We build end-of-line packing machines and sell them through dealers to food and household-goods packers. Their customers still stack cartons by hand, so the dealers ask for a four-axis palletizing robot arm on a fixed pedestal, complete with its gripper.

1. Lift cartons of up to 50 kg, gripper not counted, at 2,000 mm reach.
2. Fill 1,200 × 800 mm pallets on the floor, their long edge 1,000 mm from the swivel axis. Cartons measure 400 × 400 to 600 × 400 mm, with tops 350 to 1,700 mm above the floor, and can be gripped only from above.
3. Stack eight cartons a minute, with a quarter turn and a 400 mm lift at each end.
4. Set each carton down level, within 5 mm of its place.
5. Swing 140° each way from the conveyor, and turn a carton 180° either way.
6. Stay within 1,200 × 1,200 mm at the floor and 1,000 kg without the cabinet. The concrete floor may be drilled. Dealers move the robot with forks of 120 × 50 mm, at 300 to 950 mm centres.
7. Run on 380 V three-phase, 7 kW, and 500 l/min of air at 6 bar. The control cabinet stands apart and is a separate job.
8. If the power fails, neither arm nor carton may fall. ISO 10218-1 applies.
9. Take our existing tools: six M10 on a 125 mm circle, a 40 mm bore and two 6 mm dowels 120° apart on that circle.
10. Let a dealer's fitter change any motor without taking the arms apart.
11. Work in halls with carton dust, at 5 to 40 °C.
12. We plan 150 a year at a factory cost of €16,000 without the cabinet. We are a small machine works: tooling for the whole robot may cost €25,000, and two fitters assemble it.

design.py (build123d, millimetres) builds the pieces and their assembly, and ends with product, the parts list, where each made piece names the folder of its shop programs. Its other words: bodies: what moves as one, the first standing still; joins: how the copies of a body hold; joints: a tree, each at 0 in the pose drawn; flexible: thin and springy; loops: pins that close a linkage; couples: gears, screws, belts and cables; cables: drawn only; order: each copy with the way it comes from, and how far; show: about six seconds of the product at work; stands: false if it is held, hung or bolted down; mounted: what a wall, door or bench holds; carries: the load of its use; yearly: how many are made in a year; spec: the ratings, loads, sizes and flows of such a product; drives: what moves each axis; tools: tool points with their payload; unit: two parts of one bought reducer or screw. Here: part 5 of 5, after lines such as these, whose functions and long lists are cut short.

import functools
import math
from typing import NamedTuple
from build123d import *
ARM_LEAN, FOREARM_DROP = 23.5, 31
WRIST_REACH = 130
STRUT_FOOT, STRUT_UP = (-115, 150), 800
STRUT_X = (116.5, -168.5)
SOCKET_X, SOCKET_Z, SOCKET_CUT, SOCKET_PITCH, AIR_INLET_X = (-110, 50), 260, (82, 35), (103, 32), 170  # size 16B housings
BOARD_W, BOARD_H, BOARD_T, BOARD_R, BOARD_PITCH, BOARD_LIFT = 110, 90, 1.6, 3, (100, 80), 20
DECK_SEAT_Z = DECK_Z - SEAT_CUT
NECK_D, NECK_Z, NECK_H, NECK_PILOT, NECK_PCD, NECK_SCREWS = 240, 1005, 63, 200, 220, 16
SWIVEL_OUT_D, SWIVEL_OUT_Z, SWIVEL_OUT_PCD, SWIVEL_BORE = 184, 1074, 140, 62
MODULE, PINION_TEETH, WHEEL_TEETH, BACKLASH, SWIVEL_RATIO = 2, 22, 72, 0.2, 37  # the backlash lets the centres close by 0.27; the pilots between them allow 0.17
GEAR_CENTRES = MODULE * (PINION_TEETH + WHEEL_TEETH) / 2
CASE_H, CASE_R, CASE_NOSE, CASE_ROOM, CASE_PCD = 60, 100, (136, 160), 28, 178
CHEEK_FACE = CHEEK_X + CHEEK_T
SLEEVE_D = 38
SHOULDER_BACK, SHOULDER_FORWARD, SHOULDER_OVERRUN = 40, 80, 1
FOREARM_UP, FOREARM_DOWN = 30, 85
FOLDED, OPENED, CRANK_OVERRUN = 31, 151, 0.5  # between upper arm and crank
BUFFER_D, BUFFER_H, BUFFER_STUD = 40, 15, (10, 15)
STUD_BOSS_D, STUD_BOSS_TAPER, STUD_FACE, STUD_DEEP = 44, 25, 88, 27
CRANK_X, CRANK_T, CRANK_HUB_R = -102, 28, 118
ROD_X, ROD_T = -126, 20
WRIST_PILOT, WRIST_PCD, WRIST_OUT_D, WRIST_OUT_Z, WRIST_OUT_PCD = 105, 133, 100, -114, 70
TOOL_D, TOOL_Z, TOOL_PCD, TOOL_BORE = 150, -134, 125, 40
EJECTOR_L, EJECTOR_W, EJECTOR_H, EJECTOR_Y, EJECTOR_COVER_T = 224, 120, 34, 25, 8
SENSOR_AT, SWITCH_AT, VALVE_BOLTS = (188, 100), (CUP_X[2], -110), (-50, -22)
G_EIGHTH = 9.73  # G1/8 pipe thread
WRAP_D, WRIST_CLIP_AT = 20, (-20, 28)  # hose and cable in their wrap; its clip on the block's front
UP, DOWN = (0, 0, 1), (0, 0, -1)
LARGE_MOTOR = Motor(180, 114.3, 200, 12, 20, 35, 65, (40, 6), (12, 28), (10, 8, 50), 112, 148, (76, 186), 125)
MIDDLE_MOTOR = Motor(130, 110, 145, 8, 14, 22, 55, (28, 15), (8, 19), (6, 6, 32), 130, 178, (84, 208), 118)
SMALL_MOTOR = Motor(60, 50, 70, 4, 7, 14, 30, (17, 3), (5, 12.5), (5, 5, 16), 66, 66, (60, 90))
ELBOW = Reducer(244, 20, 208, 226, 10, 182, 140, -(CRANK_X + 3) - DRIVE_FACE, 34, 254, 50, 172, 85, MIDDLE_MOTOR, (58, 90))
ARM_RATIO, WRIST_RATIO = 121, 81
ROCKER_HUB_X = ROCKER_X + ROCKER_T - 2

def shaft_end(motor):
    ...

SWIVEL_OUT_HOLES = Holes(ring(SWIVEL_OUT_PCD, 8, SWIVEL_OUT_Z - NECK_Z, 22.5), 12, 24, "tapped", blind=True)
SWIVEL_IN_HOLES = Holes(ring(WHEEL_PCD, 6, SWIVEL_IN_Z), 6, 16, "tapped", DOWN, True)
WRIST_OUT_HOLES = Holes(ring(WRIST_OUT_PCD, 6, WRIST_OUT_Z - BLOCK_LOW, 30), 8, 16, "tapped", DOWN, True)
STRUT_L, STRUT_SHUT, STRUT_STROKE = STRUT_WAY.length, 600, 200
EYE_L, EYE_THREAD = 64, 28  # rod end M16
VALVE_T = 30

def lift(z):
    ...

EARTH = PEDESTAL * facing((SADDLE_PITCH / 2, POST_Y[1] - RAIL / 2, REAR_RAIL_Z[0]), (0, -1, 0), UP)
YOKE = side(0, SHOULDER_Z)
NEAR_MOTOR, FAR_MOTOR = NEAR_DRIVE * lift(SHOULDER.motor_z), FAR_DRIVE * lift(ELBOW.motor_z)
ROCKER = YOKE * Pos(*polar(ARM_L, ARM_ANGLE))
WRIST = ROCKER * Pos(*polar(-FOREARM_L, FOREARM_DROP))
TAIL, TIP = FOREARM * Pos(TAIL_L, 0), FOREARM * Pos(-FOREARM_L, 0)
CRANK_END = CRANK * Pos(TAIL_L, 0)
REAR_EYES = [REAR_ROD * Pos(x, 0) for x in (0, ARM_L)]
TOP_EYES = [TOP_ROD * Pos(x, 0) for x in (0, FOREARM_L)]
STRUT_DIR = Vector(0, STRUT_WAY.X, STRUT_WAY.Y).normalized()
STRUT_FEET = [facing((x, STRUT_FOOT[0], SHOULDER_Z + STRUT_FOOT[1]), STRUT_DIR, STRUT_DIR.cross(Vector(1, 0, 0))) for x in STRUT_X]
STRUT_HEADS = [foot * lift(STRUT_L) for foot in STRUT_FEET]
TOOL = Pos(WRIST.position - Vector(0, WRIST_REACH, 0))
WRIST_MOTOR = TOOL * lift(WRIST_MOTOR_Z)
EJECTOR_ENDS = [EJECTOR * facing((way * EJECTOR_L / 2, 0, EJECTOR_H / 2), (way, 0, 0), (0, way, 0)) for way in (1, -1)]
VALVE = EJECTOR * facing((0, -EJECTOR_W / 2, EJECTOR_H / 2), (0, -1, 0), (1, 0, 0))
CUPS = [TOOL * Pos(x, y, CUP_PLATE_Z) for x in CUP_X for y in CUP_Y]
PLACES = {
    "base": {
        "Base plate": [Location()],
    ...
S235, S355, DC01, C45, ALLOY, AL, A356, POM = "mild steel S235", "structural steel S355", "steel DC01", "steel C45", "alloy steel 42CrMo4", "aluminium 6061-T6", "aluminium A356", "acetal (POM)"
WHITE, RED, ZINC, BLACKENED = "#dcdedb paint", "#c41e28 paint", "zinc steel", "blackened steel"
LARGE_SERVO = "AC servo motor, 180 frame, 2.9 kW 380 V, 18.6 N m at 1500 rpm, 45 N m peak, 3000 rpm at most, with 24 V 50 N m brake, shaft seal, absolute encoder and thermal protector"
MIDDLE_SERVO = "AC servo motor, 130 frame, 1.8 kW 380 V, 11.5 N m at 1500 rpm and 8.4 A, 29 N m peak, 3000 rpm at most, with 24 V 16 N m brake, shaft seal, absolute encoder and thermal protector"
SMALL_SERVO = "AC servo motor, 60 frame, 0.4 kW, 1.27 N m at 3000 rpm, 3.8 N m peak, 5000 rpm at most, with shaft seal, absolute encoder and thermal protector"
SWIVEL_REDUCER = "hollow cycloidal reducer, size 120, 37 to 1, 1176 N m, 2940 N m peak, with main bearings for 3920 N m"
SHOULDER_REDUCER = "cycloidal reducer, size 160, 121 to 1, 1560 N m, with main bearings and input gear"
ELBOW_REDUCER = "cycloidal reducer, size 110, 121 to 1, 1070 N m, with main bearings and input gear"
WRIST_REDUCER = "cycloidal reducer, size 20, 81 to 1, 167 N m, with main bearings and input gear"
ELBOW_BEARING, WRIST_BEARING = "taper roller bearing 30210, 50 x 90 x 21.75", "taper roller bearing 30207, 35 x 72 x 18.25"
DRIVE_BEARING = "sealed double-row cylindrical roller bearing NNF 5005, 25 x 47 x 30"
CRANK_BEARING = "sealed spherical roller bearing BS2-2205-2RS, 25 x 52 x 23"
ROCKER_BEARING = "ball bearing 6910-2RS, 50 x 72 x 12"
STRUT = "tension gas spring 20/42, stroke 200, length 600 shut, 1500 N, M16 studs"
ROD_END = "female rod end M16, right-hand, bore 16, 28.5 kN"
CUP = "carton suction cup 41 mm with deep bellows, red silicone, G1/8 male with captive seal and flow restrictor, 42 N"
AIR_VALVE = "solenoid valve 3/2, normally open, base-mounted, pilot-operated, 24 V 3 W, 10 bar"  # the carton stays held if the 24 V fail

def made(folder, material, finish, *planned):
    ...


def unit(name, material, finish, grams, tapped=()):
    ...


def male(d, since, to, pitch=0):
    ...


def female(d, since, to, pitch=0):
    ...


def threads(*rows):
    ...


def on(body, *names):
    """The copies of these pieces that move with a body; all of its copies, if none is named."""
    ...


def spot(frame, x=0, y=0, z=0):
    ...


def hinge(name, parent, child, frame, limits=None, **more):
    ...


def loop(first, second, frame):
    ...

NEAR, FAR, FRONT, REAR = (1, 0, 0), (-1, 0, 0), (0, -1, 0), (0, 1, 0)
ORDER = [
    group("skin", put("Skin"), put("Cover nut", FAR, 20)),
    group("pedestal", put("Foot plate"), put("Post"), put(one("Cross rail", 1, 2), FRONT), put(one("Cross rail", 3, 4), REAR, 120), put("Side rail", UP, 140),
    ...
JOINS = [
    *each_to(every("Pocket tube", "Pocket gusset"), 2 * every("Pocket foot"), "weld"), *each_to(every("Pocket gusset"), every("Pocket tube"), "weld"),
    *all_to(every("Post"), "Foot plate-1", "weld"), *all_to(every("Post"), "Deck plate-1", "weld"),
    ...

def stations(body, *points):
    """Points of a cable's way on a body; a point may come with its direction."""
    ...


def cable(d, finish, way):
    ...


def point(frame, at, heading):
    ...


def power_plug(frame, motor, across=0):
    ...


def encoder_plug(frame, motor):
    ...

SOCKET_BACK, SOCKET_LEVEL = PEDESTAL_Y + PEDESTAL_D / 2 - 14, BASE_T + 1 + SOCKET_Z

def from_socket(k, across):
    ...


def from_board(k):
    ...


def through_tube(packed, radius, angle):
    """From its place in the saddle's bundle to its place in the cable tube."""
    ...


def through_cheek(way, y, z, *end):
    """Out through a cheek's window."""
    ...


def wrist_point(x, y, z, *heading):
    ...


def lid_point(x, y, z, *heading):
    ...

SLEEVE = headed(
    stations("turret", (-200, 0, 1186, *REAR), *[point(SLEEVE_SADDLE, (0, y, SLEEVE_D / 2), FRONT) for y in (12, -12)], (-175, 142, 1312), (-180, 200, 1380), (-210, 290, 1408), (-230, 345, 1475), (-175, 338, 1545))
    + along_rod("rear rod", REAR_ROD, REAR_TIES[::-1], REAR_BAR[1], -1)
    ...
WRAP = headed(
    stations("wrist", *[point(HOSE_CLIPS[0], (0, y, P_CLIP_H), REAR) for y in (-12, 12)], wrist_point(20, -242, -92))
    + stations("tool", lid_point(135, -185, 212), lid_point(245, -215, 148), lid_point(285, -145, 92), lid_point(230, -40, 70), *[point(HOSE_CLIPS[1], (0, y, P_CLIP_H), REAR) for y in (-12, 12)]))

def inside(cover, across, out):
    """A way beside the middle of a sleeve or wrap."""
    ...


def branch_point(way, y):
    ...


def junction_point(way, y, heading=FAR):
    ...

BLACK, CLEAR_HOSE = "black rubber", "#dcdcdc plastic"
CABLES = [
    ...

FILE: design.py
    cable(7, BLACK, from_socket(1, 28) + through_tube((6, -10), 17, -45) + through_cheek(1, -12, 2, (235, -36, 1190), (370, 10, 1212), (435, 5, 1245), encoder_plug(NEAR_MOTOR, LARGE_MOTOR))),
    cable(5, BLACK, from_board(2) + through_tube((0.5, -1), 4, -20) + through_cheek(1, 10, 0, (222, -22, 1184), (315, 70, 1199), (378, 90, 1234), power_plug(NEAR_MOTOR, LARGE_MOTOR, -9))),
    cable(12, BLACK, from_socket(0, -4) + through_tube((-7.5, -5.5), 16, 190) + through_cheek(-1, -12, 14, (-215, -55, 1225), (-280, -55, 1268), (-352, -86, 1284), power_plug(FAR_MOTOR, MIDDLE_MOTOR))),
    cable(7, BLACK, from_socket(1, 14) + through_tube((-0.5, -12), 17, 235) + through_cheek(-1, -14, -2, (-220, -50, 1205), (-310, 25, 1250), (-400, 32, 1266), encoder_plug(FAR_MOTOR, MIDDLE_MOTOR))),
    cable(5, BLACK, from_board(3) + through_tube((2, -5.5), 4, 200) + through_cheek(-1, -2, 18, (-212, -44, 1230), (-278, -44, 1272), (-348, -76, 1286), power_plug(FAR_MOTOR, MIDDLE_MOTOR, -9))),
    cable(8, BLACK, from_socket(1, 0) + stations("base", (120, -40, 400), (230, -125, 390), (*from_board(0)[0][1], *DOWN))),
    cable(SLEEVE_D, "#8c8e98 fabric", SLEEVE),
    cable(8, BLACK, from_socket(0, -20) + through_tube((7.5, 8.5), 17, 42) + through_cheek(-1, 12, 8) + inside(SLEEVE, 8, 4)[:-1] + stations("wrist", wrist_point(-30, -205, 24), wrist_point(-8, -WRIST_REACH - SMALL_MOTOR.frame / 2, 18, *REAR))),
    cable(7, BLACK, from_socket(1, -14) + through_tube((1, 12), 17, 74) + through_cheek(-1, 13, -3) + inside(SLEEVE, 8, -6)[:-1] + stations("wrist", wrist_point(-18, -205, 42), wrist_point(8, -WRIST_REACH - SMALL_MOTOR.frame / 2, 40, *REAR))),
    cable(6, BLACK, from_socket(1, -7) + through_tube((2, 4.5), 17, 104) + through_cheek(-1, 0, 3) + inside(SLEEVE, -8, -7) + inside(WRAP, -6, 0)
          + stations("tool", lid_point(166, 112, 8), junction_point(1, -6))),
    cable(12, BLACK, stations("base", (-AIR_INLET_X, SOCKET_BACK - 10, SOCKET_LEVEL, *FRONT), (-110, 170, SOCKET_LEVEL + 10)) + through_tube((-7, 6.5), 16, 142) + through_cheek(-1, 0, -10) + inside(SLEEVE, -6, 4) + inside(WRAP, 3, 0)
          + stations("tool", lid_point(120, 116, 8), branch_point(1, -8))),
    cable(WRAP_D, "black plastic", WRAP),
    cable(12, CLEAR_HOSE, stations("tool", branch_point(-1, -8), lid_point(-120, 90, 20), lid_point(-185, 10, 75), lid_point(-165, -62, 92), point(VALVE, (-84, 72, VALVE_T / 2), NEAR))),
    cable(6, CLEAR_HOSE, stations("tool", branch_point(-1, 11), lid_point(-130, 105, 22), lid_point(-196, 15, 85), lid_point(-192, -40, 120), lid_point(-150, -73, 126), point(VALVE, (-63, 108, VALVE_T / 2), NEAR))),
    cable(4, BLACK, stations("tool", junction_point(-1, -6), lid_point(-90, 136, 4, *FAR), lid_point(-150, 70, 6), lid_point(-160, 0, 35), lid_point(-155, -66, 58), point(VALVE, (-84, 40, VALVE_T / 2), NEAR))),
    cable(4, BLACK, stations("tool", junction_point(-1, 6), lid_point(-110, 148, 4, *FAR), lid_point(-175, 70, 4, *FRONT), lid_point(-170, -60, 4, *FRONT), lid_point(SWITCH_AT[0] - 15, SWITCH_AT[1], 18, *NEAR))),
    cable(4, BLACK, stations("tool", junction_point(1, 6, NEAR), lid_point(168, 153, 17, *NEAR), lid_point(SENSOR_AT[0], SENSOR_AT[1] + 26, 22, *FRONT))),
    cable(4, "#9ab820 plastic", from_socket(0, 36)[:1] + stations("base", (110, 190, 280), point(EARTH, (60, 0, 3), FAR), point(EARTH, (13, 0, 2.8), FAR))),
]
product = {
    "name": "Four-axis carton palletizing robot, 50 kg",
    "yearly": 150,
    "pieces": {
        "Base plate": made("base_plate", S235, WHITE),
        "Pocket foot": made("pocket_foot", S235, WHITE),
        "Pocket tube": made("pocket_tube", S235, WHITE),

        "Pocket gusset": made("pocket_gusset", S235, WHITE),
        "Pocket washer": {"bought": "ISO7089 M16", "finish": ZINC},
        "Pocket screw": {"bought": "ISO4762 M16x45", "finish": ZINC},
        "Foot plate": made("foot_plate", S235, WHITE),
        "Post": made("post", S235, WHITE),
        "Cross rail": made("cross_rail", S235, WHITE),
        "Side rail": made("side_rail", S235, WHITE),
        "Deck plate": made("deck_plate", S235, WHITE),
        "Board shelf": made("board_shelf", S235, WHITE),
        "Foot screw": unit("countersunk socket screw ISO 10642 M16 x 45, class 10.9", "steel", ZINC, 75, [male(16, -10, -45)]),
        "Clamp liner": made("clamp_liner", "rubber NBR", "black rubber"),
        "Cable clamp": unit("two-hole saddle cable clamp 50, galvanised", "steel", ZINC, 55),
        "Clamp screw": {"bought": "ISO4762 M5x10", "finish": ZINC},
        "Earth terminal": unit("crimp ring terminal M5, bare, 4-6 mm2", "copper, tinned", "tin", 1.4),
        "Earth washer": unit("toothed lock washer DIN 6798 A M5", "spring steel", ZINC, 0.3),
        "Earth screw": {"bought": "ISO4762 M5x10", "finish": ZINC},
        "Skin": made("skin", DC01, WHITE),
        "Lid": made("lid", DC01, WHITE),
        "Access panel": made("access_panel", DC01, WHITE),
        "Panel screw": {"bought": "ISO7380 M5x10", "finish": ZINC},
        "Handle": unit("recessed pull handle 110 x 39, snap-in", "ABS", "#e8e8e6 plastic", 20),
        "Service cover": made("service_cover", DC01, WHITE),
        "Cover nut": {"bought": "CLINCH M4"},
        "Cover screw": {"bought": "ISO7380 M4x8", "finish": ZINC},
        "Side plug": unit("snap-in hole plug 36, white", "PA6", "#d0d0cc plastic", 5),
        "Lid plug": unit("snap-in hole plug 36, black", "PA6", "black plastic", 5),
        "Back panel": made("back_panel", DC01, WHITE),
        "Back nut": {"bought": "CLINCH M5"},
        "Back screw": {"bought": "ISO7380 M5x10", "finish": ZINC},
        "Power socket": unit("power inlet socket, heavy-duty connector 16B in a bulkhead housing, four modules of 4 poles and earth, 830 V 40 A", "aluminium", "grey paint", 300),
        "Signal socket": unit("signal socket, heavy-duty connector 16B in a bulkhead housing, 40 poles and earth, 250 V 10 A", "aluminium", "grey paint", 210),
        "Socket nut": {"bought": "CLINCH M4"},
        "Socket screw": {"bought": "ISO4762 M4x10", "finish": ZINC},
        "Air inlet": unit("push-in bulkhead union for 12 mm hose, M20 x 1.5", "brass", "nickel", 55, [male(20, 0, -24, 1.5)]),
        "Inlet nut": unit("bulkhead nut M20 x 1.5, 26 across flats", "brass", "nickel", 14, [female(20, 0, 6, 1.5)]),
        "Standoff": unit("hexagon standoff M3 x 20, male and female", "brass", "nickel", 4, [male(3, 0, -6), female(3, BOARD_LIFT, BOARD_LIFT - 8)]),
        "Brake board": made("brake_board", "FR4", "green"),
        "Board screw": {"bought": "ISO7380 M3x6", "finish": ZINC},
        "Swivel flange": made("swivel_flange", S235, WHITE),
        "Flange screw": {"bought": "ISO4762 M12x45", "finish": ZINC},
        "Swivel ring": made("swivel_ring", S235, WHITE),
        "Swivel stop": made("swivel_stop", S235, "black paint"),
        "Stop screw": {"bought": "ISO4762 M10x35", "finish": ZINC},
        "Stop anchor screw": {"bought": "ISO4762 M16x50 12.9", "finish": BLACKENED},
        "Swivel reducer case": unit(SWIVEL_REDUCER, "steel", "#9a928a steel", 9500),
        "Swivel reducer carrier": unit(SWIVEL_REDUCER, "steel", BLACKENED, 9500, threads(SWIVEL_OUT_HOLES)),
        "Swivel reducer input": unit(SWIVEL_REDUCER, "steel", "ground steel", 2000, threads(SWIVEL_IN_HOLES)),
        "Neck screw": {"bought": "ISO4762 M10x120", "finish": ZINC},
        "Swivel wheel": made("swivel_wheel", ALLOY, "steel"),
        "Wheel screw": {"bought": "ISO4762 M6x35", "finish": BLACKENED},
        "Gear case": made("gear_case", AL, "aluminium"),
        "Case dowel": {"bought": "ISO2338 8x24"},
        "Case screw": {"bought": "ISO4762 M8x75", "finish": ZINC},
        "Nose screw": {"bought": "ISO4762 M8x30", "finish": ZINC},
        "Tube seal": unit("rotary shaft seal 60 x 80 x 8, type A, nbr", "rubber", "black rubber", 35),
        "Swivel motor stator": unit(MIDDLE_SERVO, "steel", "black paint", 6000),
        "Swivel motor rotor": unit(MIDDLE_SERVO, "steel", "steel", 2600, threads(shaft_end(MIDDLE_MOTOR))),
        "Swivel motor brake": unit(MIDDLE_SERVO, "steel", "black paint", 1900),
        "Swivel motor encoder": unit(MIDDLE_SERVO, "aluminium", "black paint", 400),
        "Swivel key": unit("parallel key DIN6885 A 6 x 6 x 32, steel C45", "steel C45", "bright steel", 9),
        "Swivel flange seal": {"bought": "ORING 118x3"},
        "Swivel motor screw": {"bought": "ISO4762 M8x30", "finish": ZINC},
        "Swivel pinion": made("swivel_pinion", ALLOY, "steel"),
        "Pinion cap": made("pinion_cap", C45, BLACKENED),
        "Pinion screw": {"bought": "ISO4762 M8x25 10.9", "finish": BLACKENED},
        "Yoke hub": made("yoke_hub", S235, RED),
        "Yoke floor": made("yoke_floor", S235, RED),
        "Near cheek": made("near_cheek", S235, RED),
        "Far cheek": made("far_cheek", S235, RED),
        "Front wall": made("front_wall", S235, RED),
        "Rear wall": made("rear_wall", S235, RED),
        "Buffer bar": made("buffer_bar", S355, RED),
        "Bar screw": {"bought": "ISO4762 M12x60 12.9", "finish": BLACKENED},
        "Arm buffer": unit("stop buffer 40 x 15, polyurethane 90 Shore A on a steel base, stud M10 x 15", "polyurethane rubber", "#d8c8a4 rubber", 55, [male(BUFFER_STUD[0], 0, -BUFFER_STUD[1])]),
        "Carrier dowel": {"bought": "ISO2338 10x24"},
        "Yoke screw": {"bought": "ISO4762 M12x60 10.9", "finish": ZINC},
        "Swivel dog": made("swivel_dog", S355, RED),
        "Dog tyre": unit("buffer bush 32 x 42 x 30, polyurethane 90 Shore A", "polyurethane rubber", "#d8c8a4 rubber", 22),
        "Cable tube": made("cable_tube", C45, "steel"),
        "Tube screw": {"bought": "ISO7380 M5x16", "finish": ZINC},
        "Stop pad": made("stop_pad", POM, "#d8c8a4 plastic"),
        "Pad washer": {"bought": "ISO7089 M6", "finish": ZINC},
        "Pad screw": {"bought": "ISO4762 M6x30", "finish": ZINC},
        "Cable clip": unit("screw-on cable clip 36 x 22, cord grip for ties", "stainless steel", "stainless steel", 20),
        "Clip screw": {"bought": "ISO7380 M5x10", "finish": ZINC},
        "Sleeve clamp": unit("two-hole saddle cable clamp 38, galvanised", "steel", ZINC, 45),
        "Lug bush": made("lug_bush", AL, "#e4e4e2 aluminium"),
        "Lug screw": {"bought": "ISO7380 M10x25", "finish": ZINC},
        "Shoulder reducer case": unit(SHOULDER_REDUCER, "steel", BLACKENED, 9500),
        "Shoulder reducer carrier": unit(SHOULDER_REDUCER, "steel", BLACKENED, 15500),
        "Shoulder reducer input": unit(SHOULDER_REDUCER, "steel", "ground steel", 1400),
        "Shoulder input screw": {"bought": "ISO4762 M12x80 10.9", "finish": BLACKENED},
        "Shoulder carrier screw": {"bought": "ISO4762 M12x100 10.9", "finish": BLACKENED},
        "Shoulder O ring": {"bought": "ORING 235x3"},
        "Shoulder adapter": made("shoulder_adapter", AL, "#d4d4d0 aluminium"),
        "Shoulder case screw": {"bought": "ISO4762 M12x90", "finish": ZINC},
        "Elbow reducer case": unit(ELBOW_REDUCER, "steel", BLACKENED, 6500),
        "Elbow reducer carrier": unit(ELBOW_REDUCER, "steel", BLACKENED, 10200),
        "Elbow reducer input": unit(ELBOW_REDUCER, "steel", "ground steel", 700),
        "Elbow input screw": {"bought": "ISO4762 M8x55 10.9", "finish": BLACKENED},
        "Elbow carrier screw": {"bought": "ISO4762 M10x100 12.9", "finish": BLACKENED},
        "Elbow O ring": {"bought": "ORING 203x3"},
        "Elbow adapter": made("elbow_adapter", AL, "#d4d4d0 aluminium"),
        "Elbow case screw": {"bought": "ISO4762 M10x70", "finish": ZINC},
        "Grease plug": unit("screw plug DIN 908 G1/8 with a captive seal", "steel", ZINC, 7, [male(G_EIGHTH, 0, -8)]),
        "Taper plug": unit("taper screw plug DIN906 R1/8, steel, hexagon socket 5", "steel", ZINC, 4, [male(G_EIGHTH, 0, -8)]),
        "Carrier seal": {"bought": "ORING 14x2"},
        "Shoulder motor stator": unit(LARGE_SERVO, "steel", "black paint", 10500),
        "Shoulder motor rotor": unit(LARGE_SERVO, "steel", "steel", 5000, threads(shaft_end(LARGE_MOTOR))),
        "Shoulder motor brake": unit(LARGE_SERVO, "steel", "black paint", 3000),
        "Shoulder motor encoder": unit(LARGE_SERVO, "aluminium", "black paint", 450),
        "Shoulder key": unit("parallel key DIN6885 A 10 x 8 x 50, steel C45", "steel C45", "bright steel", 30),
        "Shoulder flange seal": {"bought": "ORING 125x3"},
        "Shoulder motor screw": {"bought": "ISO4762 M12x40", "finish": ZINC},
        "Shoulder motor eye": unit(LARGE_SERVO, "steel", ZINC, 50),
        "Elbow motor stator": unit(MIDDLE_SERVO, "steel", "black paint", 6000),
        "Elbow motor rotor": unit(MIDDLE_SERVO, "steel", "steel", 2600, threads(shaft_end(MIDDLE_MOTOR))),
        "Elbow motor brake": unit(MIDDLE_SERVO, "steel", "black paint", 1900),
        "Elbow motor encoder": unit(MIDDLE_SERVO, "aluminium", "black paint", 400),
        "Elbow key": unit("parallel key DIN6885 A 6 x 6 x 32, steel C45", "steel C45", "bright steel", 9),
        "Elbow flange seal": {"bought": "ORING 118x3"},
        "Elbow motor screw": {"bought": "ISO4762 M8x30", "finish": ZINC},
        "Upper arm": made("upper_arm", A356, WHITE),
        "Crank buffer": unit("buffer bush 16 x 44 x 20, polyurethane 90 Shore A on a steel sleeve", "polyurethane rubber", "#d8c8a4 rubber", 68),
        "Buffer screw": unit("low head socket cap screw DIN 7984 M16 x 40, class 10.9", "steel", BLACKENED, 85, [male(16, -2, -40)]),
        "Crank": made("crank", S355, WHITE),
        "Crank pin": made("crank_pin", ALLOY, BLACKENED),
        "Crank screw": {"bought": "ISO10642 M10x40", "finish": BLACKENED},
        "Crank ring": made("crank_ring", C45, BLACKENED),
        "Drive rod": made("drive_rod", S355, WHITE),
        "Drive bearing outer": unit(DRIVE_BEARING, "bearing steel 100Cr6", "ground steel", 140),
        "Drive bearing inner": unit(DRIVE_BEARING, "bearing steel 100Cr6", "ground steel", 90),
        "Drive snap ring": unit("snap ring clip SW 47 x 1.5, groove 45.2", "spring steel", BLACKENED, 4) | {"flexible": True},
        "Crank bearing outer": unit(CRANK_BEARING, "bearing steel 100Cr6", "ground steel", 120),
        "Crank bearing inner": unit(CRANK_BEARING, "bearing steel 100Cr6", "ground steel", 130),
        "Crank circlip": unit("bore circlip DIN 472 52 x 2, groove 55 x 2.15", "spring steel", BLACKENED, 8) | {"flexible": True},
        "Forearm": made("forearm", A356, WHITE),
        "Zero screw": {"bought": "ISO4762 M12x12", "finish": ZINC},
        "Elbow spacer": made("elbow_spacer", C45, "steel"),
        "Elbow bearing cup": unit(ELBOW_BEARING, "bearing steel 100Cr6", "ground steel", 190),
        "Elbow bearing cone": unit(ELBOW_BEARING, "bearing steel 100Cr6", "ground steel", 350),
        "Elbow seal": unit("rotary shaft seal 60 x 90 x 8, type A, nbr", "rubber", "black rubber", 50),
        "Elbow shaft": made("elbow_shaft", ALLOY, "steel"),
        "Elbow sleeve": made("elbow_sleeve", C45, "steel"),
        "Elbow cap": made("elbow_cap", C45, BLACKENED),
        "Elbow cap screw": {"bought": "ISO4762 M5x16", "finish": BLACKENED},
        "Elbow shaft screw": {"bought": "ISO10642 M12x30", "finish": BLACKENED},
        "Rocker sleeve": made("rocker_sleeve", C45, BLACKENED),
        "Retainer": made("retainer", C45, BLACKENED),
        "Retainer screw": {"bought": "ISO10642 M12x30", "finish": BLACKENED},
        "Rocker bearing inner": unit(ROCKER_BEARING, "bearing steel 100Cr6", "ground steel", 50),
        "Rocker bearing outer": unit(ROCKER_BEARING, "bearing steel 100Cr6", "ground steel", 80),
        "Rocker hub": made("rocker_hub", AL, WHITE),
        "Rocker": made("rocker", AL, WHITE),
        "Rocker cap": made("rocker_cap", C45, BLACKENED),
        "Rocker screw": {"bought": "ISO4762 M5x35", "finish": ZINC},
        "Tail pin": made("tail_pin", ALLOY, BLACKENED),
        "Tail sleeve": made("tail_sleeve", C45, BLACKENED),
        "Tail cap": made("tail_cap", C45, BLACKENED),
        "Tail cap screw": {"bought": "ISO4762 M4x12", "finish": ZINC},
        "Rear rod": made("rear_rod", AL, WHITE),
        "Top rod": made("top_rod", AL, WHITE),
        "Link bearing outer": {"bought": "BEARING 6004"},
        "Link bearing inner": {"bought": "BEARING 6004"},
        "Link circlip": unit("bore circlip DIN 472 42 x 1.75, groove 44.5 x 1.85", "spring steel", BLACKENED, 5) | {"flexible": True},
        "Link pin": made("link_pin", ALLOY, BLACKENED),
        "Cheek pin": made("cheek_pin", ALLOY, BLACKENED),
        "Horn pin": made("horn_pin", ALLOY, BLACKENED),
        "Link ring": made("link_ring", C45, BLACKENED),
        "Pin cap": made("pin_cap", C45, BLACKENED),
        "Pin screw": {"bought": "ISO7380 M8x16", "finish": ZINC},
        "Link screw": {"bought": "ISO7380 M8x16", "finish": BLACKENED},
        "Strut pin": made("strut_pin", ALLOY, BLACKENED),
        "Strut washer": {"bought": "ISO7089 M16", "finish": ZINC},
        "Near stud": made("near_stud", ALLOY, ZINC, male(20, 0, -STUD_DEEP, 1.5)),
        "Far stud": made("far_stud", ALLOY, ZINC, male(20, 0, -STUD_DEEP, 1.5)),
        "Strut cap": made("strut_cap", C45, BLACKENED),
        "Strut screw": {"bought": "ISO7380 M8x16", "finish": ZINC},
        "Strut tube": unit(STRUT, "steel", "black paint", 2000, [male(16, EYE_L + 8, EYE_L - 22)]),
        "Strut rod": unit(STRUT, "steel", BLACKENED, 1200, [male(16, -EYE_L - 8, 22 - EYE_L)]),
        "Rod end": unit(ROD_END, "steel", ZINC, 157, [female(16, -EYE_L, EYE_THREAD - EYE_L)]),
        "Rod end ball": unit(ROD_END, "bearing steel", "chrome", 53),
        "Jam nut": {"bought": "ISO4035 M16", "finish": ZINC},
        "Wrist spacer": made("wrist_spacer", C45, "steel"),
        "Wrist bearing cup": unit(WRIST_BEARING, "bearing steel 100Cr6", "ground steel", 120),
        "Wrist bearing cone": unit(WRIST_BEARING, "bearing steel 100Cr6", "ground steel", 210),
        "Wrist seal": unit("rotary shaft seal 45 x 72 x 8, type A, nbr", "rubber", "black rubber", 38),
        "Wrist shaft": made("wrist_shaft", ALLOY, "steel"),
        "Wrist sleeve": made("wrist_sleeve", C45, BLACKENED),
        "Wrist bush": made("wrist_bush", C45, BLACKENED),
        "Wrist cap": made("wrist_cap", C45, BLACKENED),
        "Wrist shaft screw": {"bought": "ISO7380 M10x25", "finish": ZINC},
        "Wrist block": made("wrist_block", AL, WHITE),
        "Wrist plate": made("wrist_plate", AL, WHITE),
        "Wrist horn": made("wrist_horn", AL, WHITE),
        "Horn screw": {"bought": "ISO4762 M6x25", "finish": ZINC},
        "Wrist reducer case": unit(WRIST_REDUCER, "steel", "#a89c84 steel", 2000),
        "Wrist reducer carrier": unit(WRIST_REDUCER, "steel", BLACKENED, 2500, threads(WRIST_OUT_HOLES)),
        "Wrist reducer input": unit(WRIST_REDUCER, "steel", "ground steel", 180),
        "Wrist input screw": {"bought": "ISO4762 M5x20 10.9", "finish": BLACKENED},
        "Wrist O ring": {"bought": "ORING 110x3"},
        "Wrist dowel": {"bought": "ISO2338 6x16"},
        "Wrist case screw": {"bought": "ISO4762 M6x25", "finish": BLACKENED},
        "Wrist motor stator": unit(SMALL_SERVO, "steel", "black paint", 800),
        "Wrist motor rotor": unit(SMALL_SERVO, "steel", "steel", 350, threads(shaft_end(SMALL_MOTOR))),
        "Wrist motor encoder": unit(SMALL_SERVO, "aluminium", "black paint", 100),
        "Wrist key": unit("parallel key DIN6885 A 5 x 5 x 16, steel C45", "steel C45", "bright steel", 3),
        "Wrist motor screw": {"bought": "ISO4762 M4x16", "finish": ZINC},
        "Tool flange": made("tool_flange", C45, WHITE),
        "Tool flange screw": {"bought": "ISO4762 M8x25", "finish": ZINC},
        "Tool dowel": {"bought": "ISO2338 6x20"},
        "Spacer flange": made("spacer_flange", AL, WHITE),
        "Spacer tube": made("spacer_tube", AL, WHITE),
        "Spacer foot": made("spacer_foot", AL, WHITE),
        "Spacer gusset": made("spacer_gusset", AL, WHITE),
        "Spacer washer": {"bought": "ISO7089 M10", "finish": ZINC},
        "Spacer screw": {"bought": "ISO4762 M10x40", "finish": ZINC},
        "Ejector housing": made("ejector_housing", AL, "#e4e4e2 aluminium"),
        "Ejector cover": made("ejector_cover", AL, "#c8202a aluminium"),
        "Ejector cover screw": {"bought": "ISO4762 M4x10", "finish": BLACKENED},
        "Ejector cartridge": unit("three-stage vacuum ejector cartridge 19 x 100 with its sealing rings, 6 bar, 105 l/min of air", "PA6", "black plastic", 22),
        "Port seal": {"bought": "ORING 14x2"},
        "Gripper screw": {"bought": "ISO4762 M8x55", "finish": ZINC},
        "Valve body": unit(AIR_VALVE, "aluminium", "#eeeeea paint", 500),
        "Valve coil": unit(AIR_VALVE, "copper", "black plastic", 90),
        "Valve screw": {"bought": "ISO4762 M5x40", "finish": ZINC},
        "Manifold lid": made("manifold_lid", AL, "#dcdcdc aluminium"),
        "Manifold gasket": made("manifold_gasket", "rubber NBR", "grey rubber"),
        "Cup plate": made("cup_plate", AL, "#dcdcdc aluminium"),
        "Manifold screw": {"bought": "ISO4762 M6x25", "finish": ZINC},
        "Vacuum switch": unit("vacuum switch G1/8, 24 V", "PC", "white plastic", 40, [male(G_EIGHTH, 0, -8)]),
        "Carton sensor": unit("photoelectric sensor M12 x 1, 24 V", "brass", "nickel", 70, [male(12, 0, -62, 1)]),
        "Air branch": unit("screw-on push-in Y union, one 12 mm hose to 12 and 6 mm, 10 bar", "PBT", "light grey plastic", 45),
        "Junction box": unit("passive junction box with one M8 plug and three M8 sockets", "PA6", "black plastic", 40),
        "Hose post": made("hose_post", AL, "#dcdcdc aluminium"),
        "Hose clip": unit("rubber-lined retaining clamp for a bundle of 20, band 15 wide, long legs, for M6", "steel", ZINC, 16),
        "Hose clip screw": {"bought": "ISO4762 M6x12", "finish": ZINC},
        "Fitting screw": {"bought": "ISO4762 M4x25", "finish": ZINC},
        "Cup fitting": unit(CUP, "aluminium", "black", 9, [male(G_EIGHTH, 0, 7.5)]),
        "Cup": unit(CUP, "silicone rubber", "#d01828 rubber", 11),
        "Top tie": unit("cable tie 7.6 x 370, nylon", "pa66", "black plastic", 4),
        "Rear tie": unit("cable tie 7.6 x 370, nylon", "pa66", "black plastic", 4),
        "Horn tie": unit("cable tie 7.6 x 370, nylon", "pa66", "black plastic", 4),
    },
    "bodies": {body: on(body) for body in PLACES},
    "joints": [
        hinge("swivel", "base", "turret", lift(SWIVEL_OUT_Z), [-160, 160]),
        # The controller also keeps upper arm and crank between FOLDED and OPENED; each range is given with the other link where all of it is free
        hinge("shoulder", "turret", "upper arm", YOKE, [ARM_LEAN - SHOULDER_BACK, ARM_LEAN + SHOULDER_FORWARD], after={"elbow": 90 - SHOULDER_BACK - FOLDED - FOREARM_DROP}),
        hinge("elbow", "turret", "crank", YOKE * lift(CRANK_X), [-FOREARM_UP - FOREARM_DROP, FOREARM_DOWN - FOREARM_DROP], after={"shoulder": ARM_LEAN + 28}),
        hinge("forearm pivot", "upper arm", "forearm", ROCKER),
        hinge("crank pivot", "crank", "drive rod", CRANK_END),
        hinge("rocker pivot", "upper arm", "rocker", ROCKER * lift(ROCKER_HUB_X + 26)),
        hinge("anchor pivot", "turret", "rear rod", REAR_EYES[1] * lift(ROD_X + ROD_T / 2)),
        hinge("top rod pivot", "rocker", "top rod", TOP_EYES[1] * lift(ROD_X + ROD_T / 2)),
        hinge("wrist pivot", "forearm", "wrist", WRIST),
        hinge("tool turn", "wrist", "tool", TOOL * lift(WRIST_OUT_Z), [-480, 240]),  # a whole turn each way from -120, where hose and cable hang straight
        hinge("swivel input", "base", "swivel input", lift(NECK_Z)),
        hinge("swivel rotor", "base", "swivel rotor", Pos(0, GEAR_CENTRES, DECK_SEAT_Z - CASE_H - 60)),
        hinge("shoulder rotor", "turret", "shoulder rotor", NEAR_MOTOR * lift(60)),
        hinge("elbow rotor", "turret", "elbow rotor", YOKE * lift(-CHEEK_FACE - ELBOW.motor_z - 60)),
        hinge("wrist rotor", "wrist", "wrist rotor", WRIST_MOTOR * lift(30)),
        *[hinge(f"{which} strut pivot", "turret", f"{which} strut", YOKE * Pos(*STRUT_FOOT, x)) for which, x in zip(("near", "far"), STRUT_X)],
        *[{"name": f"{which} strut stroke", "type": "slide", "on": f"{which} strut", "moves": f"{which} strut rod", "at": spot(foot, z=400), "axis": list(STRUT_DIR),
           "range": [STRUT_SHUT - STRUT_L, STRUT_SHUT + STRUT_STROKE - STRUT_L]} for which, foot in zip(("near", "far"), STRUT_FEET)],
    ],
    "loops": [
        loop("drive rod", "forearm", TAIL),
        loop("rear rod", "rocker", REAR_EYES[0] * lift(ROD_X + ROD_T / 2)),
        loop("top rod", "wrist", TOP_EYES[0] * lift(ROD_X + ROD_T / 2)),
        loop("near strut rod", "upper arm", STRUT_HEADS[0]),
        loop("far strut rod", "upper arm", STRUT_HEADS[1]),
    ],
    "couples": [
        {"follows": "swivel input", "drive": "swivel", "ratio": -SWIVEL_RATIO, "between": ["Swivel reducer input-1", "Swivel reducer carrier-1"], "unit": True},
        {"follows": "swivel rotor", "drive": "swivel input", "ratio": -WHEEL_TEETH / PINION_TEETH, "between": ["Swivel pinion-1", "Swivel wheel-1"]},
        {"follows": "shoulder rotor", "drive": "shoulder", "ratio": ARM_RATIO, "between": ["Shoulder reducer input-1", "Shoulder reducer carrier-1"], "unit": True},
        {"follows": "elbow rotor", "drive": "elbow", "ratio": ARM_RATIO, "between": ["Elbow reducer input-1", "Elbow reducer carrier-1"], "unit": True},
        {"follows": "wrist rotor", "drive": "tool turn", "ratio": WRIST_RATIO, "between": ["Wrist reducer input-1", "Wrist reducer carrier-1"], "unit": True},
    ],
    # Motor torque x ratio x 0.8, or the reducer's rating if that is less. With 50 kg under the gripper the shoulder holds 1,290 N m at most (850 with its struts)
    # and the elbow 940; reaching full speed in 0.4 s would add 800 and 660, and tilt the swivel's bearings with 3,620 of their 3,920 N m.
    # The controller holds the torques of these two drives to 3,300 N m together, as struts and levelling rods tilt the bearings with up to 562 more.
    # The speeds are those of the empty gripper. With a carton the controller keeps the tool to 3 m/s and 6 m/s2: at 2 m the swivel then takes 1.5 kW,
    # the cups' friction is 3 times the 300 N sideways, and the outer row pulls 22 of its 42 N. The carriers' screws grip 7,200 and 5,400 N m by friction.
    "drives": [
        {"joint": "swivel", "by": ["Swivel motor stator-1", "Swivel motor rotor-1"], "rated": 1110, "peak": 2800, "speed": 148, "brake": True},
        {"joint": "shoulder", "by": ["Shoulder motor stator-1", "Shoulder motor rotor-1"], "rated": 1560, "peak": 3900, "speed": 148, "brake": True},
        {"joint": "elbow", "by": ["Elbow motor stator-1", "Elbow motor rotor-1"], "rated": 1070, "peak": 2690, "speed": 148, "brake": True},
        {"joint": "tool turn", "by": ["Wrist motor stator-1", "Wrist motor rotor-1"], "rated": 82, "peak": 245, "speed": 299, "brake": False},
    ],
    "tools": [{"on": "Tool flange-1", "at": spot(TOOL, z=TOOL_Z), "payload_kg": 50}],
    "carries": [{"on": ["Cup plate-1"], "newtons": 490}],
    "stands": False,
    "mounted": ["Base plate-1"],
    "joins": JOINS,
    "order": ORDER,
    "cables": CABLES,
    "show": [
        {"move": {"shoulder": 65, "elbow": 22}, "seconds": 1.2},
        {"move": {"shoulder": 38, "elbow": -8}, "seconds": 0.9},
        {"move": {"swivel": -90, "tool turn": 90}, "seconds": 1.1},
        {"move": {"shoulder": 75, "elbow": 14}, "seconds": 1},
        {"move": {"shoulder": 38, "elbow": -8}, "seconds": 0.8},
        {"move": {"swivel": 0, "shoulder": 0, "elbow": 0, "tool turn": 0}, "seconds": 1.2},
    ],
    "spec": {
        "grams": 860000,
        "volts": 380,
        "watts": 7000,
        "flows": [  # compressed air from the valve through a nozzle to the exhaust, and the air that a cup gives up
            {"of": "air", "bar": 6, "in": spot(VALVE, -80, 72, VALVE_T / 2), "out": spot(EJECTOR_ENDS[0], EJECTOR_Y, 0, 4), "bore": 1.5},
            {"of": "air", "bar": -0.6, "in": spot(CUPS[0], z=-15), "out": spot(EJECTOR_ENDS[1], EJECTOR_Y, 0, 4), "bore": 3},
        ],
        "mates": [["Tool flange-1", "PCD 125"]],
    },
}
